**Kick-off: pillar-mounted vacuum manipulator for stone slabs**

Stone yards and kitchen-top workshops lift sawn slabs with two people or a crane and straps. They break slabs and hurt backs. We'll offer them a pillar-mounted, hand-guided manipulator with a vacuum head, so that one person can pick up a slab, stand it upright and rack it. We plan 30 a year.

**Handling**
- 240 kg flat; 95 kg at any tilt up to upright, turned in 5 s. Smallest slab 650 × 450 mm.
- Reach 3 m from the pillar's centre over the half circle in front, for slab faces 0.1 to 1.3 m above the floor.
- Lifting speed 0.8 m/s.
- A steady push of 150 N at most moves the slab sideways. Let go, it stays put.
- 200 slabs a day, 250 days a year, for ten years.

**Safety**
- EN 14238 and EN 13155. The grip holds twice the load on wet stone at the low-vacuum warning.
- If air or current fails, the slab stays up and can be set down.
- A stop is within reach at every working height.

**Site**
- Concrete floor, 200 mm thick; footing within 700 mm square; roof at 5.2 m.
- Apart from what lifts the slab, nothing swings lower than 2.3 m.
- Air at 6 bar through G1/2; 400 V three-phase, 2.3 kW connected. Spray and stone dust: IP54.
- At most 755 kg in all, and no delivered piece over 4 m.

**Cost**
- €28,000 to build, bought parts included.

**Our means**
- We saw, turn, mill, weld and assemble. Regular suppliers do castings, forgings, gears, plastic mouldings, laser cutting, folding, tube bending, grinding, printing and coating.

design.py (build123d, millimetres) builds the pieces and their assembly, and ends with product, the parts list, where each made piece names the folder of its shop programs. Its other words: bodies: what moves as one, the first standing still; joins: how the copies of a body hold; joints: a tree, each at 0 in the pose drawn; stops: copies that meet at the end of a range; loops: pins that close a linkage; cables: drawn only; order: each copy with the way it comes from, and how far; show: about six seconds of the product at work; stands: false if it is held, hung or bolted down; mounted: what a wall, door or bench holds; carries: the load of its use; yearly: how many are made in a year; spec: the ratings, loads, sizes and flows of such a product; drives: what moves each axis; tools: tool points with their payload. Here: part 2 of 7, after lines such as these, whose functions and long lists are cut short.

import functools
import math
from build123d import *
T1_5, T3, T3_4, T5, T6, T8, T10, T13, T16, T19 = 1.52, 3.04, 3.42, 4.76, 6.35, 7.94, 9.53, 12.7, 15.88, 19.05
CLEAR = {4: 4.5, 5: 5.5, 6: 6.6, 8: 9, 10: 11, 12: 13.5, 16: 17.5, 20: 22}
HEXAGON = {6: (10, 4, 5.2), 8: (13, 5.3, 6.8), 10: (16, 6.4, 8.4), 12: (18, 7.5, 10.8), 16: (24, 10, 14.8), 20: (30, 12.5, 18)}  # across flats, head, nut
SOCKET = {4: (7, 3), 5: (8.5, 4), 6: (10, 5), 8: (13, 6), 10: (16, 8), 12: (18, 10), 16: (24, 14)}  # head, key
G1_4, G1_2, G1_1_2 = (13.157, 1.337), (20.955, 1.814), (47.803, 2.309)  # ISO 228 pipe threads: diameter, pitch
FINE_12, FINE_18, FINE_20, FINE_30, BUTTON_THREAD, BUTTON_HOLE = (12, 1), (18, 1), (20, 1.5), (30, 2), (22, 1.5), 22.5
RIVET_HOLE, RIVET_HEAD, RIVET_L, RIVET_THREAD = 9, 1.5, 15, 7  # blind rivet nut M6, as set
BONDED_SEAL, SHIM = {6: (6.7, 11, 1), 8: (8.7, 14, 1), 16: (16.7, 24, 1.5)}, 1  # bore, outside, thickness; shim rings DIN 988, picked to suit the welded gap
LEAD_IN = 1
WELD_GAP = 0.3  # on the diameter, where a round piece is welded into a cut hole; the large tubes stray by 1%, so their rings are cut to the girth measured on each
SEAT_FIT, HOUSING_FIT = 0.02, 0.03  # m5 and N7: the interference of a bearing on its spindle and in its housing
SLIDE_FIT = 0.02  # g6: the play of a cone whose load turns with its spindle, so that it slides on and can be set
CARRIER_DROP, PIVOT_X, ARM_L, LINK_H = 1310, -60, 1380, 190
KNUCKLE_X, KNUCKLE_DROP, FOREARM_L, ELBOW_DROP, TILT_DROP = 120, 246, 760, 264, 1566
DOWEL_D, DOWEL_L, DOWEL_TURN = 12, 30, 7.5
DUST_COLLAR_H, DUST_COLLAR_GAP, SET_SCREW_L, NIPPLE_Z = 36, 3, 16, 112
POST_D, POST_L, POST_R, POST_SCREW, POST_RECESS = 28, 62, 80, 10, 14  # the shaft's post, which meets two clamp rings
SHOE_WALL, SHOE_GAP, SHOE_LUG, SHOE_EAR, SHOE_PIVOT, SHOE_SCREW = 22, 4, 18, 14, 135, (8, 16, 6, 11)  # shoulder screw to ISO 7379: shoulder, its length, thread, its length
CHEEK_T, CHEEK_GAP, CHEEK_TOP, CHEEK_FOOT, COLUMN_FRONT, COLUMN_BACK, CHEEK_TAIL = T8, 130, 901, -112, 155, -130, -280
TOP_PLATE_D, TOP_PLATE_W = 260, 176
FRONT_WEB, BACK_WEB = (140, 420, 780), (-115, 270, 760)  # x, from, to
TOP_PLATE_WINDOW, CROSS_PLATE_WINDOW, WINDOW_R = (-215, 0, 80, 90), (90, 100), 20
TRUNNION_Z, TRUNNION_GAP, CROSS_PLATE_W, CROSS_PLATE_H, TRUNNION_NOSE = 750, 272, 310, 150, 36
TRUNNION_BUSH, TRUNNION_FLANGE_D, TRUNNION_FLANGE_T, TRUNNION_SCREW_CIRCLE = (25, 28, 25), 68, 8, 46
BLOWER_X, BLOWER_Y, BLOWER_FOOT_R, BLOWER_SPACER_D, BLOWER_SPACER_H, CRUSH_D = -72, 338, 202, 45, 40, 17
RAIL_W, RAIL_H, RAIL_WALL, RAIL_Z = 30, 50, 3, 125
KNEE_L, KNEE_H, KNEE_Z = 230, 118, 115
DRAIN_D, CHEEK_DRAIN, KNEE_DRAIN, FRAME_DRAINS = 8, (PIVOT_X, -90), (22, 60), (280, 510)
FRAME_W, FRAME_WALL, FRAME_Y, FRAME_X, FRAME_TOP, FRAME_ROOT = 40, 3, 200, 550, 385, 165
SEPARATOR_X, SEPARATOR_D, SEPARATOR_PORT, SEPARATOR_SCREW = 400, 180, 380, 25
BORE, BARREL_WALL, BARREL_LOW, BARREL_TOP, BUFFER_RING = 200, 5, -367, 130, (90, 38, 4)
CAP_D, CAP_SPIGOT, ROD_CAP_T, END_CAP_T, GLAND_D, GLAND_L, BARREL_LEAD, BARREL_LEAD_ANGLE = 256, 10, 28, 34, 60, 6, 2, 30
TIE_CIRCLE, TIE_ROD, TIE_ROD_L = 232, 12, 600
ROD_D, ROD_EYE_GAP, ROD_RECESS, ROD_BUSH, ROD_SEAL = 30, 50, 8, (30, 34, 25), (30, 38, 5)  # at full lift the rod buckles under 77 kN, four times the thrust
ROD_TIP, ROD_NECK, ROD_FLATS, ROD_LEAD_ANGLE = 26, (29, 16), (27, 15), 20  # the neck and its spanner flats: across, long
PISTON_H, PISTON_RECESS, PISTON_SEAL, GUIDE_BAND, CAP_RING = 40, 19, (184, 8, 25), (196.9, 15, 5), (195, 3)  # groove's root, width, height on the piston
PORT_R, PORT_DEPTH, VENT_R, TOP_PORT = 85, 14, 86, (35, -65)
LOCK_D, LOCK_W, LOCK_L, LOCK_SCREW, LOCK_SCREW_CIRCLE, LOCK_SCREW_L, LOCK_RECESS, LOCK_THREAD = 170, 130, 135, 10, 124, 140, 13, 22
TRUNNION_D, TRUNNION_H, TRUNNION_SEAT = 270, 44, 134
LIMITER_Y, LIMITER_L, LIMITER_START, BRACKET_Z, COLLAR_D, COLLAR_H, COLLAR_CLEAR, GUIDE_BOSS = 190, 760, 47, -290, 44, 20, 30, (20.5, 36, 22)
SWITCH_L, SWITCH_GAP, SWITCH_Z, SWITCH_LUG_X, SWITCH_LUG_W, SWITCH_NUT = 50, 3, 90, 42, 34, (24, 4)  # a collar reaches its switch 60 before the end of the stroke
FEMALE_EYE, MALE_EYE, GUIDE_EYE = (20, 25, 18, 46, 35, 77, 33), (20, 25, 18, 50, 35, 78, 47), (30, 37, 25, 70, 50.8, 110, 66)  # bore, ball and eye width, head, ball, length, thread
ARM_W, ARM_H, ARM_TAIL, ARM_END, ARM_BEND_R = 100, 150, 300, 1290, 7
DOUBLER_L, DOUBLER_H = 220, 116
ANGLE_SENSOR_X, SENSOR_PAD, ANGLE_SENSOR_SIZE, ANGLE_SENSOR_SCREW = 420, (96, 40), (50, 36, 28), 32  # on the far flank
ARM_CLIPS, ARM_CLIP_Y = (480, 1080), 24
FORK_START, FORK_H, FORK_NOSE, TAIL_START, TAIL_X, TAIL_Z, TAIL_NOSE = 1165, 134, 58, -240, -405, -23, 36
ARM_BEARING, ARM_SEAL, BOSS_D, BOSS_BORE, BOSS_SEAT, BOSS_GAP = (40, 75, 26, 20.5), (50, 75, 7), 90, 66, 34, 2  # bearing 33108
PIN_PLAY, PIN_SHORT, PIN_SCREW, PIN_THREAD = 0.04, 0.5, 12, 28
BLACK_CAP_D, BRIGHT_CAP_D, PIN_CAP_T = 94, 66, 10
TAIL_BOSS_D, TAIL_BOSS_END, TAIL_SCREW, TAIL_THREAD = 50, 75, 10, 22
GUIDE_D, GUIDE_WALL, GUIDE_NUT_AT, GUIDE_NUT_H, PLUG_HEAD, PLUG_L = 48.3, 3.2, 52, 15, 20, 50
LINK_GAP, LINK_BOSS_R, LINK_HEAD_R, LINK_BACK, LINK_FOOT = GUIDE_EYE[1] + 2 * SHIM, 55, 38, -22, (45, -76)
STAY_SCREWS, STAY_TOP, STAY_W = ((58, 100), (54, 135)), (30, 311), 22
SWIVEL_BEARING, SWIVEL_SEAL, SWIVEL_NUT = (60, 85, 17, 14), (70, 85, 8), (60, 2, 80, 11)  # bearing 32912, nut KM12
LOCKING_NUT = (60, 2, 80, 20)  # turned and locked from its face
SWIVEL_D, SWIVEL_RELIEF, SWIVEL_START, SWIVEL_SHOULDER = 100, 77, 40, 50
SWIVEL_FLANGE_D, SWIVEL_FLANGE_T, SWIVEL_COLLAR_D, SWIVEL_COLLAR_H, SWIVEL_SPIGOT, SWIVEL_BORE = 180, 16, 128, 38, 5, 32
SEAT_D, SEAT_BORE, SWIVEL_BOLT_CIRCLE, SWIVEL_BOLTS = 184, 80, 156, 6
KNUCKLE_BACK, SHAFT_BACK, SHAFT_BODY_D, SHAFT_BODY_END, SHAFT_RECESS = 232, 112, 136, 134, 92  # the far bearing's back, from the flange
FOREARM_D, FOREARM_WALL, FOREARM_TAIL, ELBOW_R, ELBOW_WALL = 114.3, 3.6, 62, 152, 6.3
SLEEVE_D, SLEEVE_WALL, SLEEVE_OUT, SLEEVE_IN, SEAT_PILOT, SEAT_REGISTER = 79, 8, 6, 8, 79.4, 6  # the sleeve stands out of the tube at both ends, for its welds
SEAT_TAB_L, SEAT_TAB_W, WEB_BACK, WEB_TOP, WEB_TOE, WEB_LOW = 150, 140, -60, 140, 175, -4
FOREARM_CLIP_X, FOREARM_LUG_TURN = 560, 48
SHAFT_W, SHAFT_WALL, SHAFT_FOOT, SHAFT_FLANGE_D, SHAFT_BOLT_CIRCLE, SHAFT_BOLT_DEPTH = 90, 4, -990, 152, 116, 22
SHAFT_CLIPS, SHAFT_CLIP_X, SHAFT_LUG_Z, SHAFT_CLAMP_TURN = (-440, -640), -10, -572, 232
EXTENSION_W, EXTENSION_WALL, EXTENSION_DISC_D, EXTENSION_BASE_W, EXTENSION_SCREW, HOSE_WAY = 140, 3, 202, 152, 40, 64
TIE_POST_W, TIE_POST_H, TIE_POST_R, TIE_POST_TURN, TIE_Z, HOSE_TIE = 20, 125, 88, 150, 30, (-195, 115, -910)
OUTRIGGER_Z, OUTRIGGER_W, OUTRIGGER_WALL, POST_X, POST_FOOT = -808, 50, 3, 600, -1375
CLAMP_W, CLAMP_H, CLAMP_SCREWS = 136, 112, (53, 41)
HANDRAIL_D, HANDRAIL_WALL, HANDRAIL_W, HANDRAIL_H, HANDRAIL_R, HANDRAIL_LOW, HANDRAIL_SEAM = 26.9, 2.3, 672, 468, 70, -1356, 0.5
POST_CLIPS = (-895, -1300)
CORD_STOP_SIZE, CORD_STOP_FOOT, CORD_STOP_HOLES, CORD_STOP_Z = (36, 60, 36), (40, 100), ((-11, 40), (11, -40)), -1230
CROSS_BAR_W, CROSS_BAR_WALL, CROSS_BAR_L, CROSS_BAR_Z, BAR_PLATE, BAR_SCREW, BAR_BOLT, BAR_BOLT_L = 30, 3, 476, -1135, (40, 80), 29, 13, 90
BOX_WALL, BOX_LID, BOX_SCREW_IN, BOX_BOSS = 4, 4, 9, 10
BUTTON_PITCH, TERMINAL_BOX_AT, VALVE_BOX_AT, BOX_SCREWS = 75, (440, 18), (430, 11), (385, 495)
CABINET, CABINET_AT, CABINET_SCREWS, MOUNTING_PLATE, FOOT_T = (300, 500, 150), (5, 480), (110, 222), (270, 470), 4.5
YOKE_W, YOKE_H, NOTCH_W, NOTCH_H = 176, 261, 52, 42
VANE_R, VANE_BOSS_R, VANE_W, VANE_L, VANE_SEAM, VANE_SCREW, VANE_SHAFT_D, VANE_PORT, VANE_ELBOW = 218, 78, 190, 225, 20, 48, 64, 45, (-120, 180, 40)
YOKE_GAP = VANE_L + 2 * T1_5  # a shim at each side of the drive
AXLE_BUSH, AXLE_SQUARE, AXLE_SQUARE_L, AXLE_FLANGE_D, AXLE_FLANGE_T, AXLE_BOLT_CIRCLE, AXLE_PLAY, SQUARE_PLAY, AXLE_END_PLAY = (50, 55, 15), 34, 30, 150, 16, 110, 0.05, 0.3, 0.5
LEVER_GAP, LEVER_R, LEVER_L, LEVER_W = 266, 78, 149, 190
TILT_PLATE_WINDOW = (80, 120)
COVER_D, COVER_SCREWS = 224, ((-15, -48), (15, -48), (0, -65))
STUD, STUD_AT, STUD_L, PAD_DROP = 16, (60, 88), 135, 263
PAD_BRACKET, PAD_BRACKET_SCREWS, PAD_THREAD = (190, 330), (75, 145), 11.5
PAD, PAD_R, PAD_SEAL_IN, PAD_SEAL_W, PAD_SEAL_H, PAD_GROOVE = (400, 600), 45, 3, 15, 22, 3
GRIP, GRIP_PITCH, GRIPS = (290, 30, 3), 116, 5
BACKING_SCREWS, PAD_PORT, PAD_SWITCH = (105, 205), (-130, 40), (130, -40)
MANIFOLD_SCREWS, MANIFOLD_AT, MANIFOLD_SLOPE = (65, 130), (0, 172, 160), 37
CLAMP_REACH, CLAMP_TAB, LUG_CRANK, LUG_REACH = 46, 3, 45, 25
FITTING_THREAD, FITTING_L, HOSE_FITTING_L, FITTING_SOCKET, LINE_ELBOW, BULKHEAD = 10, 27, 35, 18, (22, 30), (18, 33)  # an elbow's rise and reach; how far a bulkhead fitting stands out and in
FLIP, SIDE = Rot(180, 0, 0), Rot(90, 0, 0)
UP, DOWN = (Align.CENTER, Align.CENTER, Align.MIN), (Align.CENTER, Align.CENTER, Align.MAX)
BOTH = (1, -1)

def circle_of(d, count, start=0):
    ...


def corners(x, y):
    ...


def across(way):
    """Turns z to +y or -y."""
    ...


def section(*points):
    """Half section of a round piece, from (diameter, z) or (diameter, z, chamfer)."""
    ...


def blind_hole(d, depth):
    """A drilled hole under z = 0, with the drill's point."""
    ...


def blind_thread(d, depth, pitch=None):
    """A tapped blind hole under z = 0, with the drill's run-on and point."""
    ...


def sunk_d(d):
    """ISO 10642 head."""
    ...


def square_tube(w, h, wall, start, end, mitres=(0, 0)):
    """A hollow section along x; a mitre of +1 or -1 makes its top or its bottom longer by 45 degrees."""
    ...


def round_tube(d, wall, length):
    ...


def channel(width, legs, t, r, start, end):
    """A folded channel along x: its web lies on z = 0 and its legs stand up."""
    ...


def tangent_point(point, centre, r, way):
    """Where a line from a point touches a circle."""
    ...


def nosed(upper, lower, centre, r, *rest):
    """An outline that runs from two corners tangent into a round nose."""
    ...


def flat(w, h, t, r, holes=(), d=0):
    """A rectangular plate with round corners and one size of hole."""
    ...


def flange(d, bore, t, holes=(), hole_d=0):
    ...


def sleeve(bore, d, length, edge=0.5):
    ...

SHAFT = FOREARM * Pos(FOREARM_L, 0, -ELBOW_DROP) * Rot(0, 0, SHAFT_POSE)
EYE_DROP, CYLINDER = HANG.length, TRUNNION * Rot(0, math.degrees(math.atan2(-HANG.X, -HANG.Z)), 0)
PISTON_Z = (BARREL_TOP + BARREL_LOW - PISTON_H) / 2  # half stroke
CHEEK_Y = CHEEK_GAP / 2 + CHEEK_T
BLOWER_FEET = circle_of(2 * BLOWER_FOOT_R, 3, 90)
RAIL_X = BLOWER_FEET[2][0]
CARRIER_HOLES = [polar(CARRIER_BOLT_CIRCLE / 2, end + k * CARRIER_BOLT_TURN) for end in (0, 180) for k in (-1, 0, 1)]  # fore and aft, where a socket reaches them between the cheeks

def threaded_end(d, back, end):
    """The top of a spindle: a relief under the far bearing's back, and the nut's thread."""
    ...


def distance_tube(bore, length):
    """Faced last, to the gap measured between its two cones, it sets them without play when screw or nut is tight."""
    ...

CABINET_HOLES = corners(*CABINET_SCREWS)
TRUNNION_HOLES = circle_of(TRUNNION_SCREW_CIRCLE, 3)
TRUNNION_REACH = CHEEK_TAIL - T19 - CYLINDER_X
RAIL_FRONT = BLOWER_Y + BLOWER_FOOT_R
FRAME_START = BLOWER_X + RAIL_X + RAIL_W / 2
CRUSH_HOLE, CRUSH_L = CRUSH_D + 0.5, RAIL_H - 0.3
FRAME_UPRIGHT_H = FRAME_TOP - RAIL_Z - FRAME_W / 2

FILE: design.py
def make_carrier_top_plate():
    with BuildPart() as plate:
        with BuildSketch():
            Circle(TOP_PLATE_D / 2)
            Rectangle(-CHEEK_TAIL, TOP_PLATE_W, align=(Align.MAX, Align.CENTER))
            with Locations(TOP_PLATE_WINDOW[:2]):
                RectangleRounded(*TOP_PLATE_WINDOW[2:], WINDOW_R, mode=Mode.SUBTRACT)
        extrude(amount=T19)
        Hole(SEAT_BORE / 2)
        with Locations(*CARRIER_HOLES):
            Hole(CLEAR[16] / 2)
    return plate.part


def make_front_web():
    return flat(FRONT_WEB[2] - FRONT_WEB[1], CHEEK_GAP, T3_4, 1)


def make_back_web():
    return flat(BACK_WEB[2] - BACK_WEB[1], CHEEK_GAP, T3_4, 1)


def make_cross_plate():
    with BuildPart() as plate:
        with BuildSketch():
            RectangleRounded(CROSS_PLATE_H, CROSS_PLATE_W, 5)
            RectangleRounded(*CROSS_PLATE_WINDOW, WINDOW_R, mode=Mode.SUBTRACT)
        extrude(amount=T19)
    return plate.part


def make_trunnion_arm():
    root = CROSS_PLATE_H / 2 - 8
    with BuildPart() as arm:
        extrude(nosed((TRUNNION_REACH, root), (TRUNNION_REACH, -root), (0, 0), TRUNNION_NOSE), T13, dir=(0, 0, 1))
        Hole(TRUNNION_BUSH[0] / 2)
        with Locations(*TRUNNION_HOLES):
            Hole(8 / 2)
    return arm.part


TRUNNION_FACE = TRUNNION_GAP / 2 + T13
TRUNNION_PIN_D, TRUNNION_PIN_L = TRUNNION_BUSH[0] - PIN_PLAY, round(TRUNNION_FACE - TRUNNION_SEAT + TRUNNION_BUSH[2])


def trunnion_pin_blank():
    d, t = TRUNNION_PIN_D, TRUNNION_FLANGE_T
    with BuildPart() as blank:
        revolve(section((0, -TRUNNION_PIN_L), (d, -TRUNNION_PIN_L, LEAD_IN), (d, 0), (TRUNNION_FLANGE_D, 0, 0.5), (TRUNNION_FLANGE_D, t, 0.5), (0, t)), Axis.Z)
    return blank.part


def make_trunnion_pin():
    with BuildPart() as pin:
        add(trunnion_pin_blank())
        with Locations(*[(x, y, TRUNNION_FLANGE_T) for x, y in TRUNNION_HOLES]):
            CounterSinkHole(CLEAR[8] / 2, sunk_d(8) / 2, counter_sink_angle=90)
    return pin.part


def make_side_rail():
    with BuildPart() as rail:
        add(square_tube(RAIL_H, RAIL_W, RAIL_WALL, 0, RAIL_FRONT - CHEEK_Y, (0, 1)))
        with Locations(Pos(BLOWER_Y + BLOWER_FEET[1][1] - CHEEK_Y, 0, 0) * SIDE):
            Hole(CRUSH_HOLE / 2)
    return rail.part


def make_front_rail():
    with BuildPart() as rail:
        add(square_tube(RAIL_H, RAIL_W, RAIL_WALL, -RAIL_X, RAIL_X, (1, 1)))
        with Locations(SIDE):
            Hole(CRUSH_HOLE / 2)
    return rail.part


def make_shelf_knee():
    with BuildPart() as knee:
        with BuildSketch():
            Polygon((0, 8), (8, 0), (KNEE_L, 0), (KNEE_L, 8), (90, 35), (35, KNEE_H), (0, KNEE_H), align=None)
        extrude(amount=T13)
        with Locations(KNEE_DRAIN):
            Hole(DRAIN_D / 2)
    return knee.part


def make_blower_spacer():
    bore = CLEAR[10] - 0.5
    with BuildPart() as spacer:  # its spigot keeps the bolt from crushing the rail
        revolve(section((bore, -CRUSH_L), (CRUSH_D, -CRUSH_L, 0.5), (CRUSH_D, 0), (BLOWER_SPACER_D, 0), (BLOWER_SPACER_D, BLOWER_SPACER_H, LEAD_IN), (bore, BLOWER_SPACER_H)), Axis.Z)
    return spacer.part


def make_frame_bar():
    with BuildPart() as bar:
        add(square_tube(FRAME_W, FRAME_W, FRAME_WALL, 0, FRAME_X - FRAME_START, (0, -1)))
        with Locations(*[Pos(x - FRAME_START, FRAME_W / 2, 0) * across(1) for x in FRAME_DRAINS]):
            Hole(DRAIN_D / 2, 2 * FRAME_WALL)
    return bar.part


def make_frame_post():
    return square_tube(FRAME_W, FRAME_W, FRAME_WALL, 0, FRAME_TOP - RAIL_Z, (-1, 0))


def make_frame_upright():
    with BuildPart() as upright:
        with BuildSketch():
            Polygon((-15, 0), (50, 0), (15, FRAME_UPRIGHT_H - 70), (15, FRAME_UPRIGHT_H), (-15, FRAME_UPRIGHT_H), align=None)
        extrude(amount=T6)
    return upright.part


def make_band_bar():
    with BuildPart() as bar:
        with BuildSketch():
            with Locations(((FRAME_ROOT + FRAME_X) / 2, 0)):
                RectangleRounded(FRAME_X - FRAME_ROOT + 30, FRAME_W, 3)
        extrude(amount=T6)
        with Locations(*[(SEPARATOR_X + s * SEPARATOR_SCREW, 0) for s in BOTH]):
            Hole(CLEAR[8] / 2)
        with Locations((FRAME_DRAINS[1], 0)):
            Hole(DRAIN_D / 2)
    return bar.part


# ==== Lift cylinder
TIE_HOLES, VENT_HOLES, LOCK_HOLES = circle_of(TIE_CIRCLE, 4, 45), circle_of(2 * VENT_R, 2), circle_of(LOCK_SCREW_CIRCLE, 4, 45)
TOP_PORTS = [(s * TOP_PORT[0], TOP_PORT[1]) for s in BOTH]
ROD_L = EYE_DROP - ROD_EYE_GAP + PISTON_Z + ROD_RECESS
ROD_THREADS = (36, 32)  # depth for the rod end and for the piston's screw
SPIGOT_D, BARREL_MOUTH = BORE - 0.2, BORE + 2 * BARREL_LEAD * math.tan(math.radians(BARREL_LEAD_ANGLE))
RING_GROOVE, CAP_GROOVE = (3, 7), CAP_RING[0] + 0.2  # the O-ring's groove: from the barrel's end, and its root


def make_cylinder_barrel():
    outside, length = BORE + 2 * BARREL_WALL, BARREL_TOP - BARREL_LOW
    with BuildPart() as barrel:  # each mouth leads the seals in
        revolve(section((BARREL_MOUTH, 0), (outside, 0), (outside, length), (BARREL_MOUTH, length), (BORE, length - BARREL_LEAD), (BORE, BARREL_LEAD)), Axis.Z)
    return barrel.part


def cap_spigot(way):
    """From the barrel's end inward, over the O-ring's groove."""
    near, far = (way * z for z in RING_GROOVE)
    return (SPIGOT_D, 0), (SPIGOT_D, near), (CAP_GROOVE, near), (CAP_GROOVE, far), (SPIGOT_D, far), (SPIGOT_D, way * CAP_SPIGOT, LEAD_IN)


def make_rod_cap():
    nose = -ROD_CAP_T - GLAND_L
    with BuildPart() as cap:
        revolve(section((ROD_SEAL[1], nose, 0.5), (GLAND_D, nose, LEAD_IN), (GLAND_D, -ROD_CAP_T), (CAP_D, -ROD_CAP_T, LEAD_IN), (CAP_D, 0, LEAD_IN), *cap_spigot(1),
                        (ROD_BUSH[1], CAP_SPIGOT, 0.5), (ROD_BUSH[1], CAP_SPIGOT - ROD_BUSH[2]), (ROD_D + 1, CAP_SPIGOT - ROD_BUSH[2]), (ROD_D + 1, nose + ROD_SEAL[2] + 1), (ROD_SEAL[1], nose + ROD_SEAL[2] + 1)), Axis.Z)
        with Locations(*TIE_HOLES):
            Hole(CLEAR[TIE_ROD] / 2)
        with Locations(*VENT_HOLES):  # vents G1/2 to ISO 228
            Hole(G1_2[0] / 2)
        with Locations(*[Pos(x, y, -ROD_CAP_T) * FLIP for x, y in LOCK_HOLES]):
            add(blind_thread(LOCK_SCREW, LOCK_THREAD), mode=Mode.SUBTRACT)
    return cap.part


PORT_CORE, PORT_WAY, TOP_PORT_CORE = 19, 14, 11.8


def make_end_cap():
    with BuildPart() as cap:
        revolve(section((0, -CAP_SPIGOT), *cap_spigot(-1)[::-1], (CAP_D, 0, LEAD_IN), (CAP_D, END_CAP_T, LEAD_IN), (0, END_CAP_T)), Axis.Z)
        with Locations(*TIE_HOLES):
            Hole(CLEAR[TIE_ROD] / 2)
        with Locations(Pos(-CAP_D / 2, 0, END_CAP_T / 2) * Rot(0, -90, 0)):  # air port G1/2 to ISO 228
            Hole(G1_2[0] / 2, PORT_DEPTH)
            add(blind_hole(PORT_CORE, CAP_D / 2 - PORT_R + PORT_WAY), mode=Mode.SUBTRACT)
        with Locations((-PORT_R, 0, -CAP_SPIGOT)):
            Cylinder(PORT_WAY / 2, CAP_SPIGOT + END_CAP_T / 2, align=UP, mode=Mode.SUBTRACT)
        with Locations(*[(x, y, END_CAP_T) for x, y in TOP_PORTS]):  # ports G1/4 to ISO 228
            CounterBoreHole(TOP_PORT_CORE / 2, G1_4[0] / 2, PORT_DEPTH)
    return cap.part


def make_piston():
    d, (seal_root, seal_w, seal_z), (band_root, band_w, band_z) = BORE - 0.8, PISTON_SEAL, GUIDE_BAND
    with BuildPart() as piston:
        revolve(section((ROD_D + 0.05, 0, 0.5), (d, 0, LEAD_IN), (d, band_z), (band_root, band_z), (band_root, band_z + band_w), (d, band_z + band_w),
                        (d, seal_z), (seal_root, seal_z), (seal_root, seal_z + seal_w + 1), (d, seal_z + seal_w + 1), (d, PISTON_H, LEAD_IN),
                        (32, PISTON_H), (32, PISTON_H - PISTON_RECESS), (CLEAR[16], PISTON_H - PISTON_RECESS), (CLEAR[16], ROD_RECESS), (ROD_D + 0.05, ROD_RECESS)), Axis.Z)
    return piston.part


def make_buffer_ring():
    return flange(*BUFFER_RING)


def piston_rod_blank():
    (neck, neck_l), slope = ROD_NECK, 2 * math.tan(math.radians(ROD_LEAD_ANGLE))
    with BuildPart() as blank:  # two cones lead the rod through bushes and seal, and the neck keeps the flats' edges off them
        revolve(section((0, 0), (ROD_TIP, 0), (neck, (neck - ROD_TIP) / slope), (neck, neck_l), (ROD_D, neck_l + (ROD_D - neck) / slope), (ROD_D, ROD_L, LEAD_IN), (0, ROD_L)), Axis.Z)
    return blank.part


def make_piston_rod():
    with BuildPart() as rod:
        add(piston_rod_blank())
        with Locations(*[across(s) * Pos(0, 0, ROD_FLATS[0] / 2) for s in BOTH]):
            Box(ROD_D, 2 * ROD_FLATS[1], ROD_D, align=UP, mode=Mode.SUBTRACT)
        with Locations(FLIP):
            add(blind_thread(FINE_20[0], ROD_THREADS[0], FINE_20[1]), mode=Mode.SUBTRACT)
        with Locations((0, 0, ROD_L)):
            add(blind_thread(16, ROD_THREADS[1]), mode=Mode.SUBTRACT)
    return rod.part


RING_BORE = BORE + 2 * BARREL_WALL + 1


def make_trunnion_ring():
    with BuildPart() as ring:
        revolve(section((RING_BORE, -TRUNNION_H / 2, LEAD_IN), (TRUNNION_D, -TRUNNION_H / 2, LEAD_IN), (TRUNNION_D, TRUNNION_H / 2, LEAD_IN), (RING_BORE, TRUNNION_H / 2, LEAD_IN)), Axis.Z)
        with Locations(*TIE_HOLES):
            Hole(CLEAR[TIE_ROD] / 2 - 0.5)
        with Locations(*[across(s) * Pos(0, 0, TRUNNION_D / 2) for s in BOTH]):
            Hole(TRUNNION_BUSH[1] / 2, TRUNNION_D / 4)
    return ring.part


def make_limiter_bracket():
    x, y = TIE_HOLES[0]
    with BuildPart() as bracket:
        with BuildSketch():
            add(nosed((x + 22, y + 12), (-x - 22, y + 12), (0, LIMITER_Y), 28, (-x - 22, y - 18), (x + 22, y - 18)))
            with Locations((0, LIMITER_Y + SWITCH_LUG_W / 2 + 4)):
                Rectangle(SWITCH_LUG_X + T6 + 6, LIMITER_Y - y, align=(Align.MIN, Align.MAX))
            Circle(RING_BORE / 2, mode=Mode.SUBTRACT)
        extrude(amount=T10)
        with Locations(*TIE_HOLES[:2]):
            Hole(CLEAR[TIE_ROD] / 2 - 0.5)
        with Locations((0, LIMITER_Y)):
            Hole(CLEAR[20] / 2)
    return bracket.part


def make_guide_boss():
    return sleeve(*GUIDE_BOSS, LEAD_IN)


def make_switch_lug():
    with BuildPart() as lug:
        with BuildSketch():
            Rectangle(SWITCH_LUG_W, SWITCH_Z, align=(Align.CENTER, Align.MAX))
            Circle(SWITCH_LUG_W / 2)
        extrude(amount=T6)
        Hole((FINE_18[0] + 0.5) / 2)
    return lug.part


def make_stop_collar():
    with BuildPart() as collar:
        revolve(section((FINE_20[0], 0), (COLLAR_D, 0, 2), (COLLAR_D, COLLAR_H, 2), (FINE_20[0], COLLAR_H)), Axis.Z)
    return collar.part


# ==== Arm, guide rod and tip link
MAIN_BOSS_L, TIP_BOSS_L = CHEEK_GAP - 2 * BOSS_GAP, ARM_W - 2 * BOSS_GAP
SPACER_L = BOSS_SEAT + BOSS_GAP - ARM_BEARING[2] - SHIM
FORK_Y, LINK_Y = ARM_W / 2 + T13, LINK_GAP / 2 + T13
EYE_Y = MALE_EYE[1] / 2 + 0.3
TAIL_PIN_END = LIMITER_Y + FEMALE_EYE[1] / 2
PLUG_AT = GUIDE_NUT_AT + GUIDE_NUT_H
GUIDE_L = ARM_L - 2 * (PLUG_AT + PLUG_HEAD)
ANGLE_SENSOR_HOLES = [(s * ANGLE_SENSOR_SCREW, 0) for s in BOTH]


def make_arm_channel():
    with BuildPart() as half:
        add(channel(ARM_H, ARM_W / 2, T5, ARM_BEND_R, -ARM_TAIL, ARM_END))
        Hole((BOSS_D + WELD_GAP) / 2)
        with Locations(*[Pos(x, ARM_H / 2, ARM_W / 2 - ARM_CLIP_Y) * across(1) for x in ARM_CLIPS]):
            Hole(RIVET_HOLE / 2, 2 * T5)
    return half.part


def make_arm_doubler():
    return flat(DOUBLER_L, DOUBLER_H, T5, 30, [(0, 0)], BOSS_D + WELD_GAP)  # inside each web, round the main boss


def make_sensor_pad():
    return flat(*SENSOR_PAD, T8, 4, ANGLE_SENSOR_HOLES, 4)


def make_arm_end_plate():
    return flat(ARM_H - 2, ARM_W - 2, T3_4, ARM_BEND_R + T5 - 1)


def make_fork_plate():
    start = FORK_START - ARM_L
    with BuildPart() as plate:
        extrude(nosed((-70, FORK_H / 2), (-70, -FORK_H / 2), (0, 0), FORK_NOSE, (start, -FORK_H / 2), (start, FORK_H / 2)), T13, dir=(0, 0, 1))
        Hole(ARM_BEARING[0] / 2)
    return plate.part


def make_tail_plate():
    with BuildPart() as plate:
        extrude(nosed((TAIL_X + 65, FORK_H / 2), (TAIL_X + 65, -FORK_H / 2), (TAIL_X, TAIL_Z), TAIL_NOSE, (TAIL_START, -FORK_H / 2), (TAIL_START, FORK_H / 2)), T13, dir=(0, 0, 1))
        with Locations((TAIL_X, TAIL_Z)):
            Hole((TAIL_BOSS_D + WELD_GAP) / 2)
    return plate.part


def make_tail_boss():
    with BuildPart() as boss:
        revolve(section((MALE_EYE[0], EYE_Y, 0.5), (26, EYE_Y), (26, EYE_Y + 4), (TAIL_BOSS_D, EYE_Y + 16), (TAIL_BOSS_D, TAIL_BOSS_END, LEAD_IN), (MALE_EYE[0], TAIL_BOSS_END, 0.5)), Axis.Z)
    return boss.part


def make_tail_pin():
    d, start, end = MALE_EYE[0] - PIN_PLAY, PIN_SHORT - TAIL_BOSS_END, TAIL_PIN_END - PIN_SHORT
    with BuildPart() as pin:
        revolve(section((0, start), (d, start, LEAD_IN), (d, end, LEAD_IN), (0, end)), Axis.Z)
        with Locations(Pos(0, 0, end), Pos(0, 0, start) * FLIP):
            add(blind_thread(TAIL_SCREW, TAIL_THREAD), mode=Mode.SUBTRACT)
    return pin.part


def make_tail_sleeve():
    bore, length = MALE_EYE[0] + 0.5, LIMITER_Y - FEMALE_EYE[1] / 2 - TAIL_BOSS_END
    with BuildPart() as cone:
        revolve(section((bore, 0), (TAIL_BOSS_D - 2, 0, LEAD_IN), (TAIL_BOSS_D - 2, 35), (26, length - 15), (26, length), (bore, length)), Axis.Z)
    return cone.part


def bearing_boss(length):
    seat, relief, end = ARM_BEARING[1] - HOUSING_FIT, BOSS_BORE, length / 2
    with BuildPart() as boss:
        revolve(section((seat, -end, LEAD_IN), (BOSS_D, -end, LEAD_IN), (BOSS_D, end, LEAD_IN), (seat, end, LEAD_IN),
                        (seat, end - BOSS_SEAT), (relief, end - BOSS_SEAT), (relief, BOSS_SEAT - end), (seat, BOSS_SEAT - end)), Axis.Z)
    return boss.part


def make_main_boss():
    return bearing_boss(MAIN_BOSS_L)


def make_tip_boss():
    return bearing_boss(TIP_BOSS_L)


def make_bearing_spacer():
    return sleeve(ARM_BEARING[0] + 0.1, ARM_SEAL[0], SPACER_L)


def make_main_distance_tube():
    return distance_tube(ARM_BEARING[0], MAIN_BOSS_L - 2 * BOSS_SEAT)


def make_tip_distance_tube():
    return distance_tube(ARM_BEARING[0], TIP_BOSS_L - 2 * BOSS_SEAT)


def pin_thread(half):
    return min(PIN_THREAD, round(half) - 8)


def pivot_pin(d, half):
    end = half - PIN_SHORT
    with BuildPart() as pin:
        revolve(section((0, -end), (d - PIN_PLAY, -end, LEAD_IN), (d - PIN_PLAY, end, LEAD_IN), (0, end)), Axis.Z)
        with Locations(Pos(0, 0, end), Pos(0, 0, -end) * FLIP):
            add(blind_thread(PIN_SCREW, pin_thread(half)), mode=Mode.SUBTRACT)
    return pin.part


def make_main_pin():
    return pivot_pin(ARM_BEARING[0], CHEEK_Y)


def make_fork_pin():
    return pivot_pin(ARM_BEARING[0], FORK_Y)


def make_guide_pin():
    return pivot_pin(GUIDE_EYE[0], CHEEK_Y)


def make_link_pin():
    return pivot_pin(GUIDE_EYE[0], LINK_Y)


def make_guide_spacer():
    return sleeve(GUIDE_EYE[0] + 0.1, 38, (CHEEK_GAP - GUIDE_EYE[1]) / 2 - SHIM)


def pin_cap(d, screw):
    sunk, hole = sunk_d(screw), CLEAR[screw]
    with BuildPart() as cap:
        revolve(section((hole, 0), (d, 0, 0.5), (d, PIN_CAP_T, 2), (sunk, PIN_CAP_T), (hole, PIN_CAP_T - (sunk - hole) / 2)), Axis.Z)
    return cap.part


def make_large_pin_cap():
    return pin_cap(BLACK_CAP_D, PIN_SCREW)


def make_small_pin_cap():
    return pin_cap(BRIGHT_CAP_D, PIN_SCREW)


def make_guide_tube():
    return round_tube(GUIDE_D, GUIDE_WALL, GUIDE_L)


def make_guide_plug():
    spigot = GUIDE_D - 2 * GUIDE_WALL - 0.3
    with BuildPart() as plug:
        revolve(section((FINE_30[0], 0), (GUIDE_D, 0, 2), (GUIDE_D, PLUG_HEAD, 2), (spigot, PLUG_HEAD), (spigot, PLUG_L, LEAD_IN), (FINE_30[0], PLUG_L)), Axis.Z)
    return plug.part


def make_link_plate():
    front, head = KNUCKLE_X - math.sqrt((SWIVEL_D / 2) ** 2 - (LINK_GAP / 2) ** 2), (0, LINK_H)
    with BuildPart() as plate:
        with BuildSketch():
            Polygon(tangent_point(LINK_FOOT, (0, 0), LINK_BOSS_R, -1), LINK_FOOT, (front, LINK_FOOT[1]), (front, STAY_SCREWS[1][1]), tangent_point((front, STAY_SCREWS[1][1]), head, LINK_HEAD_R, 1), (LINK_BACK, LINK_H), (LINK_BACK, 0), align=None)
            Circle(LINK_BOSS_R)
            with Locations(head):
                Circle(LINK_HEAD_R)
        extrude(amount=T13)
        Hole((BOSS_D + WELD_GAP) / 2)
        with Locations(head):
            Hole(GUIDE_EYE[0] / 2)
        with Locations(*STAY_SCREWS):
            Hole(6 / 2)
    return plate.part


def make_hose_stay():
    with BuildPart() as stay:
        with BuildSketch():
            SlotCenterPoint([(a + b) / 2 for a, b in zip(STAY_SCREWS[0], STAY_TOP)], STAY_TOP, STAY_W)
        extrude(amount=T6)
        with Locations(*STAY_SCREWS):
            Hole(CLEAR[6] / 2)
        with Locations(STAY_TOP):
            Hole(6 / 2)
    return stay.part


# ==== Knuckle, forearm and shaft swivel
SWIVEL_HOLES, SWIVEL_POST = circle_of(SWIVEL_BOLT_CIRCLE, SWIVEL_BOLTS, 30), (POST_R, 0)
SHAFT_HOLES = circle_of(SHAFT_BOLT_CIRCLE, 4)
KNUCKLE_END, SHAFT_END = KNUCKLE_BACK + T3 + 2 * SWIVEL_NUT[3] + 2, SHAFT_BACK + LOCKING_NUT[3] + 1.5
RING_Z, SWIVEL_SEAT = SWIVEL_START + 2, SWIVEL_BEARING[1] - HOUSING_FIT
RING_STEP = RING_Z + 2 * T19
CONE_END = SWIVEL_SHOULDER + SWIVEL_BEARING[2]
SLEEVE_L = FOREARM_D + 2 * SLEEVE_OUT + SLEEVE_IN
DROP_L = ELBOW_DROP - ELBOW_R - T19

def swivel_spindle(back, end):
    d, spigot = SWIVEL_BEARING[0], SEAT_BORE - 0.1
    with BuildPart() as spindle:
        revolve(section((SWIVEL_BORE, -SWIVEL_SPIGOT), (spigot, -SWIVEL_SPIGOT, LEAD_IN), (spigot, 0), (SWIVEL_FLANGE_D, 0, LEAD_IN), (SWIVEL_FLANGE_D, SWIVEL_FLANGE_T, LEAD_IN), (SWIVEL_COLLAR_D, SWIVEL_FLANGE_T),
                        (SWIVEL_COLLAR_D, SWIVEL_COLLAR_H, LEAD_IN), (SWIVEL_SEAL[0], SWIVEL_COLLAR_H), (SWIVEL_SEAL[0], SWIVEL_SHOULDER, LEAD_IN), (d - SLIDE_FIT, SWIVEL_SHOULDER),
                        *threaded_end(d, back, end), (SWIVEL_BORE, end)), Axis.Z)
        with Locations(*SWIVEL_HOLES):
            Hole(CLEAR[10] / 2)
    return spindle.part


def make_knuckle_spindle():
    return swivel_spindle(KNUCKLE_BACK, KNUCKLE_END)


def make_shaft_spindle():
    with BuildPart() as spindle:
        add(swivel_spindle(SHAFT_BACK, SHAFT_END))
        with Locations(SWIVEL_POST):
            Hole(POST_SCREW / 2)
    return spindle.part


def swivel_bore(back):
    """From the far bearing's shoulder to the sealed mouth."""
    seat, width = SWIVEL_SEAT, SWIVEL_BEARING[2]
    return (seat, back - width), (SWIVEL_RELIEF, back - width), (SWIVEL_RELIEF, CONE_END), (seat, CONE_END), (seat, SWIVEL_START, 0.5)


def make_knuckle_housing():
    with BuildPart() as housing:
        revolve(section((SWIVEL_D, SWIVEL_START, LEAD_IN), (SWIVEL_D, KNUCKLE_BACK - 1, LEAD_IN), (SWIVEL_SEAT, KNUCKLE_BACK - 1, 0.5), *swivel_bore(KNUCKLE_BACK)), Axis.Z)
    return housing.part


def make_swivel_housing():
    with BuildPart() as housing:
        revolve(section((SWIVEL_D, SWIVEL_START, LEAD_IN), (SWIVEL_D, RING_STEP), (SHAFT_BODY_D, RING_STEP, 3), (SHAFT_BODY_D, SHAFT_BODY_END, LEAD_IN), (SHAFT_RECESS, SHAFT_BODY_END, 0.5),
                        (SHAFT_RECESS, SHAFT_BACK), (SWIVEL_SEAT, SHAFT_BACK, 0.5), *swivel_bore(SHAFT_BACK)), Axis.Z)
        with Locations(*[(x, y, SHAFT_BODY_END) for x, y in SHAFT_HOLES]):
            add(blind_thread(10, SHAFT_BOLT_DEPTH), mode=Mode.SUBTRACT)
    return housing.part


def make_knuckle_distance_tube():
    return distance_tube(SWIVEL_BEARING[0], KNUCKLE_BACK - SWIVEL_BEARING[2] - CONE_END)


def make_shaft_distance_tube():
    return distance_tube(SWIVEL_BEARING[0], SHAFT_BACK - SWIVEL_BEARING[2] - CONE_END)


def make_dust_washer():
    return flange(SWIVEL_D - 4, SWIVEL_BEARING[0] + 0.5, T3)


def make_swivel_seat():
    return flange(SEAT_D, SEAT_BORE, T19, SWIVEL_HOLES, 10)


def knuckle_seat_outline():
    with BuildSketch() as outline:
        Circle(SEAT_D / 2)
        RectangleRounded(SEAT_TAB_L, SEAT_TAB_W, 10, align=(Align.MIN, Align.CENTER))
        Circle(SEAT_PILOT / 2, mode=Mode.SUBTRACT)
    return outline.sketch


def make_knuckle_seat():
    with BuildPart() as seat:  # the sleeve is welded in its hole, well under the spindle's register
        extrude(knuckle_seat_outline(), T19)
        with Locations((0, 0, T19)):
            Hole(SEAT_BORE / 2, SEAT_REGISTER)
        with Locations(*SWIVEL_HOLES):
            Hole(10 / 2)
    return seat.part


def make_forearm_web():
    top = FOREARM_D / 2 + SLEEVE_OUT
    with BuildPart() as web:  # one at each side leads the moment from the tube's flank into the seat
        with BuildSketch():
            Polygon((WEB_BACK, WEB_LOW), (WEB_TOE, WEB_LOW), (WEB_TOE, -WEB_LOW), (WEB_TOP, top), (WEB_BACK, top), align=None)
        extrude(amount=T6)
    return web.part


def make_forearm_tube():
    with BuildPart() as tube:
        with BuildSketch(Plane.YZ.offset(-FOREARM_TAIL)):
            Circle(FOREARM_D / 2)
            Circle(FOREARM_D / 2 - FOREARM_WALL, mode=Mode.SUBTRACT)
        extrude(amount=FOREARM_TAIL + FOREARM_L - ELBOW_R)
        Hole((SLEEVE_D + WELD_GAP) / 2)
        with Locations(Pos(FOREARM_CLIP_X, FOREARM_D / 2, 0) * across(1)):
            Hole(RIVET_HOLE / 2, 2 * FOREARM_WALL)
    return tube.part


def make_forearm_sleeve():
    with BuildPart() as hub:
        revolve(section((SLEEVE_D - 2 * SLEEVE_WALL, 0), (SLEEVE_D, 0, LEAD_IN), (SLEEVE_D, SLEEVE_L, LEAD_IN), (SLEEVE_D - 2 * SLEEVE_WALL, SLEEVE_L)), Axis.Z)
    return hub.part


def make_forearm_cap():
    return flange(FOREARM_D - 2, 0, T5)


def make_drop_tube():
    return round_tube(FOREARM_D, FOREARM_WALL, DROP_L)


def make_hose_lug():
    with BuildPart() as lug:
        extrude(nosed((12, 12), (-12, 8), (-LUG_CRANK, LUG_REACH), 12, (-12, 0), (12, 0)), T6, dir=(0, 0, 1))
        with Locations((-LUG_CRANK, LUG_REACH)):
            Hole(6 / 2)
    return lug.part


# ==== Shaft, handrail and extension
SHAFT_TOP, SHAFT_LOW = -SHAFT_BODY_END - T16, SHAFT_FOOT + T16
YOKE_TOP = YOKE_H + T16 - TILT_DROP
EXTENSION_TOP, EXTENSION_LOW = SHAFT_FOOT - T13, YOKE_TOP + T13
EXTENSION_HOLES, CLAMP_HOLES = corners(EXTENSION_SCREW, EXTENSION_SCREW), corners(*CLAMP_SCREWS)
OUTRIGGER_START = SHAFT_W / 2 + T10
CROSS_BAR_X, HANDRAIL_X = POST_X - (OUTRIGGER_W + CROSS_BAR_W) / 2, POST_X + (OUTRIGGER_W + HANDRAIL_D) / 2


def make_shaft_tube():
    with BuildPart() as tube:
        add(square_tube(SHAFT_W, SHAFT_W, SHAFT_WALL, 0, SHAFT_TOP - SHAFT_LOW))
        with Locations(*[Pos(SHAFT_TOP - z, SHAFT_W / 2, SHAFT_CLIP_X) * across(1) for z in SHAFT_CLIPS]):
            Hole(RIVET_HOLE / 2, 2 * SHAFT_WALL)
    return tube.part


def make_shaft_flange():
    return flange(SHAFT_FLANGE_D, HOSE_WAY, T16, SHAFT_HOLES, CLEAR[10])


def make_extension_disc():
    return flange(EXTENSION_DISC_D, SEAT_BORE, T13, SHAFT_HOLES, 10)


def make_tie_post():
    with BuildPart() as post:
        with BuildSketch():
            Rectangle(TIE_POST_W, TIE_POST_H, align=(Align.CENTER, Align.MIN))
        extrude(amount=T5)
        with Locations((0, TIE_Z)):
            Hole(DRAIN_D / 2)
    return post.part


def make_extension_tube():
    return square_tube(EXTENSION_W, EXTENSION_W, EXTENSION_WALL, 0, EXTENSION_TOP - EXTENSION_LOW)


def make_extension_base():
    with BuildPart() as plate:
        add(flat(EXTENSION_BASE_W, EXTENSION_BASE_W, T13, 10, EXTENSION_HOLES, 12))
        Hole(HOSE_WAY / 2)
    return plate.part


def make_outrigger_plate():
    return flat(CLAMP_W, CLAMP_H, T10, 6, CLAMP_HOLES, 10)


def make_clamp_plate():
    with BuildPart() as plate:
        add(flat(CLAMP_W, CLAMP_H, T10, 6, CLAMP_HOLES, CLEAR[10]))
        Hole(8 / 2)  # its set screw keeps the handrail's height while the bolts are eased
    return plate.part


def make_outrigger_tube():
    with BuildPart() as tube:
        add(square_tube(OUTRIGGER_W, OUTRIGGER_W, OUTRIGGER_WALL, OUTRIGGER_START, POST_X, (0, 1)))
        with Locations(*[Pos(x, 0, 0) * SIDE for x in BOX_SCREWS]):
            Hole(RIVET_HOLE / 2)
    return tube.part


POST_CLIP_SEATS = [Pos(OUTRIGGER_Z - POST_CLIPS[0], -OUTRIGGER_W / 2, 0) * across(-1) * Rot(0, 0, -90), Pos(OUTRIGGER_Z - POST_CLIPS[1], 0, -OUTRIGGER_W / 2) * FLIP]
POST_BOLT_SEATS = [Pos(OUTRIGGER_Z - CROSS_BAR_Z, s * BAR_BOLT, OUTRIGGER_W / 2) for s in BOTH]
CORD_STOP_SEATS = [Pos(OUTRIGGER_Z - CORD_STOP_Z - y, -OUTRIGGER_W / 2, x) * across(-1) for x, y in CORD_STOP_HOLES]
CORD_STOP = SHAFT * Pos(POST_X, -OUTRIGGER_W / 2 - RIVET_HEAD, CORD_STOP_Z) * SIDE


def make_handrail_post():
    with BuildPart() as post:
        add(square_tube(OUTRIGGER_W, OUTRIGGER_W, OUTRIGGER_WALL, 0, OUTRIGGER_Z - POST_FOOT, (1, 0)))
        with Locations(*POST_CLIP_SEATS, *CORD_STOP_SEATS):
            Hole(RIVET_HOLE / 2, 2 * OUTRIGGER_WALL)
        with Locations(*POST_BOLT_SEATS):
            Hole(CLEAR[6] / 2)
    return post.part


def make_handrail():
    x = HANDRAIL_W / 2
    with BuildPart() as loop:
        with BuildLine() as path:
            FilletPolyline((HANDRAIL_SEAM / 2, 0), (x, 0), (x, HANDRAIL_H), (-x, HANDRAIL_H), (-x, 0), (-HANDRAIL_SEAM / 2, 0), radius=HANDRAIL_R)
        with BuildSketch(Plane.YZ.offset(HANDRAIL_SEAM / 2)):
            Circle(HANDRAIL_D / 2)
            Circle(HANDRAIL_D / 2 - HANDRAIL_WALL, mode=Mode.SUBTRACT)
        sweep(path=path.line)
    return loop.part


def make_cross_bar():
    with BuildPart() as bar:
        add(square_tube(CROSS_BAR_W, CROSS_BAR_W, CROSS_BAR_WALL, -CROSS_BAR_L / 2, CROSS_BAR_L / 2))
        with Locations(*[Pos(s * BAR_BOLT, 0, 0) * SIDE for s in BOTH]):
            Hole(CLEAR[6] / 2)
    return bar.part


def make_cross_bar_plate():
    return flat(*BAR_PLATE, T5, 5, [(0, s * BAR_SCREW) for s in BOTH], CLEAR[5])


# ==== Tilt head and suction pad
VANE_HOLES, AXLE_HOLES, STUD_HOLES = corners(VANE_SCREW, VANE_SCREW), circle_of(AXLE_BOLT_CIRCLE, 4, 45), corners(*STUD_AT)
MANIFOLD_HOLES = [(s * MANIFOLD_SCREWS[0], MANIFOLD_SCREWS[1]) for s in BOTH]
PAD_BRACKET_HOLES, BACKING_HOLES = corners(*PAD_BRACKET_SCREWS), corners(*BACKING_SCREWS)
YOKE_Y, LEVER_Y = YOKE_GAP / 2 + T16, LEVER_GAP / 2 + T16
AXLE_L = LEVER_Y - VANE_L / 2 - AXLE_END_PLAY
SEAL_OUTSIDE = (PAD[0] - 2 * PAD_SEAL_IN, PAD[1] - 2 * PAD_SEAL_IN, PAD_R - PAD_SEAL_IN)
SEAL_INSIDE = (SEAL_OUTSIDE[0] - 2 * PAD_SEAL_W, SEAL_OUTSIDE[1] - 2 * PAD_SEAL_W, SEAL_OUTSIDE[2] - PAD_SEAL_W)


def make_yoke_top():
    with BuildPart() as plate:
        add(flat(YOKE_W, 2 * YOKE_Y, T16, 2, EXTENSION_HOLES, CLEAR[12]))
        Hole(HOSE_WAY / 2)
    return plate.part


def make_yoke_leg():
    with BuildPart() as leg:
        with BuildSketch():
            Rectangle(YOKE_W, YOKE_H, align=(Align.CENTER, Align.MIN))
            Circle(YOKE_W / 2)
            with Locations((0, YOKE_H)):
                SlotOverall(2 * NOTCH_H, NOTCH_W, rotation=90, mode=Mode.SUBTRACT)
        extrude(amount=T16)
        Hole(AXLE_BUSH[1] / 2)
        with Locations(*[(x, y, T16) for x, y in VANE_HOLES]):
            CounterSinkHole(CLEAR[10] / 2, sunk_d(10) / 2, counter_sink_angle=90)
        with Locations(*MANIFOLD_HOLES):
            Hole(8 / 2)
    return leg.part


def make_vane_shim():
    return flange(2 * VANE_BOSS_R + 6, VANE_SHAFT_D + 2, T1_5, VANE_HOLES, CLEAR[10])  # slid in after the drive, from sheet picked to suit the welded yoke


def make_tilt_lever():
    with BuildPart() as lever:
        extrude(nosed((LEVER_W / 2, -LEVER_L), (-LEVER_W / 2, -LEVER_L), (0, 0), LEVER_R), T16, dir=(0, 0, 1))
        Hole(AXLE_BUSH[0] / 2)
        with Locations(*AXLE_HOLES):
            Hole(10 / 2)
    return lever.part


def make_tilt_plate():
    with BuildPart() as plate:
        add(flat(LEVER_W, 2 * LEVER_Y + 16, T13, 5, STUD_HOLES, CLEAR[STUD]))
        with BuildSketch():
            RectangleRounded(*TILT_PLATE_WINDOW, WINDOW_R)
        extrude(amount=T13, mode=Mode.SUBTRACT)
    return plate.part


def axle_blank():
    d, end = AXLE_BUSH[0] - AXLE_PLAY, -AXLE_L - AXLE_SQUARE_L
    with BuildPart() as blank:
        revolve(section((0, end), (d, end, 2), (d, 0), (AXLE_FLANGE_D, 0, 0.5), (AXLE_FLANGE_D, AXLE_FLANGE_T, LEAD_IN), (0, AXLE_FLANGE_T)), Axis.Z)
    return blank.part


def make_tilt_axle():
    with BuildPart() as axle:
        add(axle_blank())
        with BuildSketch(Plane.XY.offset(-AXLE_L - AXLE_SQUARE_L)):
            Circle(AXLE_BUSH[0])
            Rectangle(AXLE_SQUARE - SQUARE_PLAY, AXLE_SQUARE - SQUARE_PLAY, mode=Mode.SUBTRACT)
        extrude(amount=AXLE_SQUARE_L, mode=Mode.SUBTRACT)
        with Locations(*[(x, y, AXLE_FLANGE_T) for x, y in AXLE_HOLES]):
            CounterSinkHole(CLEAR[10] / 2, sunk_d(10) / 2, counter_sink_angle=90)
        with Locations(*COVER_SCREWS):
            Hole(5 / 2)
    return axle.part


def make_tilt_cover():
    with BuildPart() as cover:
        Cylinder(COVER_D / 2, T5, align=UP)
        with Locations(*[(x, y, T5) for x, y in COVER_SCREWS]):
            CounterSinkHole(CLEAR[5] / 2, sunk_d(5) / 2, counter_sink_angle=90)
    return cover.part


def make_pad_bracket():
    with BuildPart() as plate:
        add(flat(*PAD_BRACKET, T16, 15, STUD_HOLES, STUD))
        with BuildSketch():
            SlotOverall(PAD_BRACKET[1] - 70, STUD_AT[0], rotation=90)
        extrude(amount=T16, mode=Mode.SUBTRACT)
        with Locations(*PAD_BRACKET_HOLES):
            Hole(CLEAR[8] / 2)
    return plate.part


def seal_outline():
    with BuildSketch() as outline:
        RectangleRounded(*SEAL_OUTSIDE)
        RectangleRounded(*SEAL_INSIDE, mode=Mode.SUBTRACT)
    return outline.sketch


def make_pad_plate():
    with BuildPart() as plate:
        add(flat(*PAD, T19, PAD_R, BACKING_HOLES, CLEAR[8]))
        extrude(seal_outline(), PAD_GROOVE, mode=Mode.SUBTRACT)
        with Locations(*[(x, y, T19) for x, y in PAD_BRACKET_HOLES]):  # blind, so that no air gets in
            add(blind_thread(8, PAD_THREAD), mode=Mode.SUBTRACT)
        with Locations(PAD_PORT):  # suction port G1/2 to ISO 228
            Hole(G1_2[0] / 2)
        with Locations(PAD_SWITCH):  # the vacuum switch's own port, G1/4 to ISO 228
            Hole(G1_4[0] / 2)
    return plate.part


def make_pad_seal():
    with BuildPart() as seal:
        extrude(seal_outline(), PAD_SEAL_H)
    return seal.part


def make_backing_plate():
    with BuildPart() as plate:  # its strips bear on the slab once the seal has given way by 29%
        add(flat(SEAL_INSIDE[0] - 4, SEAL_INSIDE[1] - 4, T10, SEAL_INSIDE[2], [PAD_PORT, PAD_SWITCH], 24))
        with Locations(*BACKING_HOLES):
            Hole(8 / 2)
    return plate.part


def make_grip_strip():
    return flat(*GRIP, 5)


# ==== Control cabinet
DIN_Y, DIN_L, DIN_SCREW, CABINET_EARTH = 155, 270, 100, (-125, 208)
RAIL_DEVICES = {  # x, width, height, depth
    "Terminal strip": (-95, 60, 40, 47), "Motor starter": (-20, 45, 90, 97), "Power supply": (25, 35, 90, 102), "Backup battery": (65, 35, 90, 102), "Controller": (110, 45, 100, 107),
}
DEVICES = {  # x, y, width, height, depth
    "Air manifold": (0, 60, 256, 30, 44), "No-load regulator": (12, -22, 50, 50, 95), "Load regulator": (68, -22, 50, 50, 90), "Selector valve": (62, -100, 70, 35, 45),
    "Booster": (-35, -135, 70, 60, 100), "Reservoir": (68, -180, 50, 50, 70), "Lock reserve": (-104, -100, 56, 190, 56),
}
PORT_Z, AIR_IN_X, TILT_LINE_X, RESERVE_LINE_X, SUPPLY_SWITCH_X = 26, -53, 112, -90, -80  # the ports' height over the mounting plate, and their places along the manifold
DEVICE_Z = BOX_WALL + T6
AIR_Z, BOOSTER_X = DEVICE_Z + PORT_Z, DEVICES["Booster"][0]
EXHAUST_X = BOOSTER_X + DEVICES["Booster"][2] / 2 + LINE_ELBOW[0]


def device_holes(name):
    return [(0, s * (DEVICES[name][3] / 2 + 7)) for s in BOTH]


DEVICE_HOLES = [(DEVICES[name][0] + x, DEVICES[name][1] + y) for name in DEVICES for x, y in device_holes(name)]
DIN_HOLES = [(s * DIN_SCREW, DIN_Y) for s in BOTH]


def make_mounting_plate():
    with BuildPart() as plate:
        add(flat(*MOUNTING_PLATE, T6, 6, CABINET_HOLES, CLEAR[8]))
        with Locations(*DEVICE_HOLES, *DIN_HOLES):
            Hole(4 / 2)
        with Locations(CABINET_EARTH):
            Hole(6 / 2)
    return plate.part


# ==== Bought fasteners
@functools.cache
def hex_bolt(d, length):
    flats, head, _ = HEXAGON[d]
    with BuildPart() as bolt:
        add(hexagon(flats, head))
        Cylinder(d / 2, length, align=DOWN)
    return bolt.part


def hexagon(flats, height):
    """A hexagon with its corners turned off."""
    edge = 0.09 * flats
    with BuildPart() as head:
        with BuildSketch():
            RegularPolygon(flats / 2, 6, major_radius=False)
        extrude(amount=height)
        revolve(section((0, 0), (0.98 * flats, 0), (1.18 * flats, 0.65 * edge), (1.18 * flats, height - 0.65 * edge), (0.98 * flats, height), (0, height)), Axis.Z, mode=Mode.INTERSECT)
    return head.part


@functools.cache
def nut(d, flats=None, height=None):
    with BuildPart() as body:
        add(hexagon(flats or HEXAGON[d][0], height or HEXAGON[d][2]))
        Hole(d / 2)
    return body.part


@functools.cache
def socket_screw(d, length):
    head, key = SOCKET[d]
    with BuildPart() as screw:
        revolve(section((0, -length), (d, -length, 0.1 * d), (d, 0), (head, 0), (head, d, 0.1 * d), (0, d)), Axis.Z)
        with BuildSketch(Plane.XY.offset(d)):
            RegularPolygon(key / 2, 6, major_radius=False)
        extrude(amount=-0.55 * d, mode=Mode.SUBTRACT)
    return screw.part


@functools.cache
def sunk_screw(d, length):
    with BuildPart() as screw:
        revolve(section((0, -length), (d, -length, 0.1 * d), (d, -0.62 * d), (2.24 * d, 0), (0, 0)), Axis.Z)
        with BuildSketch():
            RegularPolygon({5: 3, 8: 5, 10: 6, 12: 8, 16: 10}[d] / 2, 6, major_radius=False)
        extrude(amount=-0.4 * d, mode=Mode.SUBTRACT)
    return screw.part


@functools.cache
def stud(d, length):
    with BuildPart() as rod:
        revolve(section((0, -length), (d, -length, 0.6), (d, 0, 0.6), (0, 0)), Axis.Z)
    return rod.part


def make_set_screw():
    with BuildPart() as screw:
        add(stud(8, SET_SCREW_L))
        with BuildSketch():
            RegularPolygon(2, 6, major_radius=False)
        extrude(amount=-5, mode=Mode.SUBTRACT)
    return screw.part


@functools.cache
def make_flange_dowel():
    with BuildPart() as pin:  # ISO 2338
        revolve(section((0, 0), (DOWEL_D, 0, 1.2), (DOWEL_D, DOWEL_L, 1.2), (0, DOWEL_L)), Axis.Z)
    return pin.part


@functools.cache
def make_rivet_nut():
    end = RIVET_HEAD - RIVET_L
    with BuildPart() as body:  # the collar that folds up behind the wall is left off
        revolve(section((6, end), (RIVET_HOLE, end, 0.4), (RIVET_HOLE, 0), (13, 0), (13, RIVET_HEAD), (7.2, RIVET_HEAD), (7.2, end + RIVET_THREAD), (6, end + RIVET_THREAD)), Axis.Z)
    return body.part


@functools.cache
def washer(bore, outside, t):
    return flange(outside, bore, t)


@functools.cache
def stop_buffer(d, h, thread, length):
    with BuildPart() as buffer:
        revolve(section((0, -length), (thread, -length, 1), (thread, 0), (d, 0), (d, h, 0.08 * d), (0, h)), Axis.Z)
    return buffer.part


@functools.cache
def make_shoe_screw():
    d, length, thread, depth = SHOE_SCREW
    with BuildPart() as screw:  # ISO 7379
        revolve(section((0, -depth), (thread, -depth, 0.6), (thread, 0), (d, 0), (d, length), (13, length), (13, length + 5.5, 0.5), (0, length + 5.5)), Axis.Z)
        with BuildSketch(Plane.XY.offset(length + 5.5)):
            RegularPolygon(2, 6, major_radius=False)
        extrude(amount=-3.3, mode=Mode.SUBTRACT)
    return screw.part


@functools.cache
def stop_nut(d):
    with BuildPart() as body:  # ISO 7040
        add(hexagon(*HEXAGON[d][::2]))
        Cylinder(0.47 * HEXAGON[d][0], 1.15 * d, align=UP)
        Hole(d / 2)
    return body.part
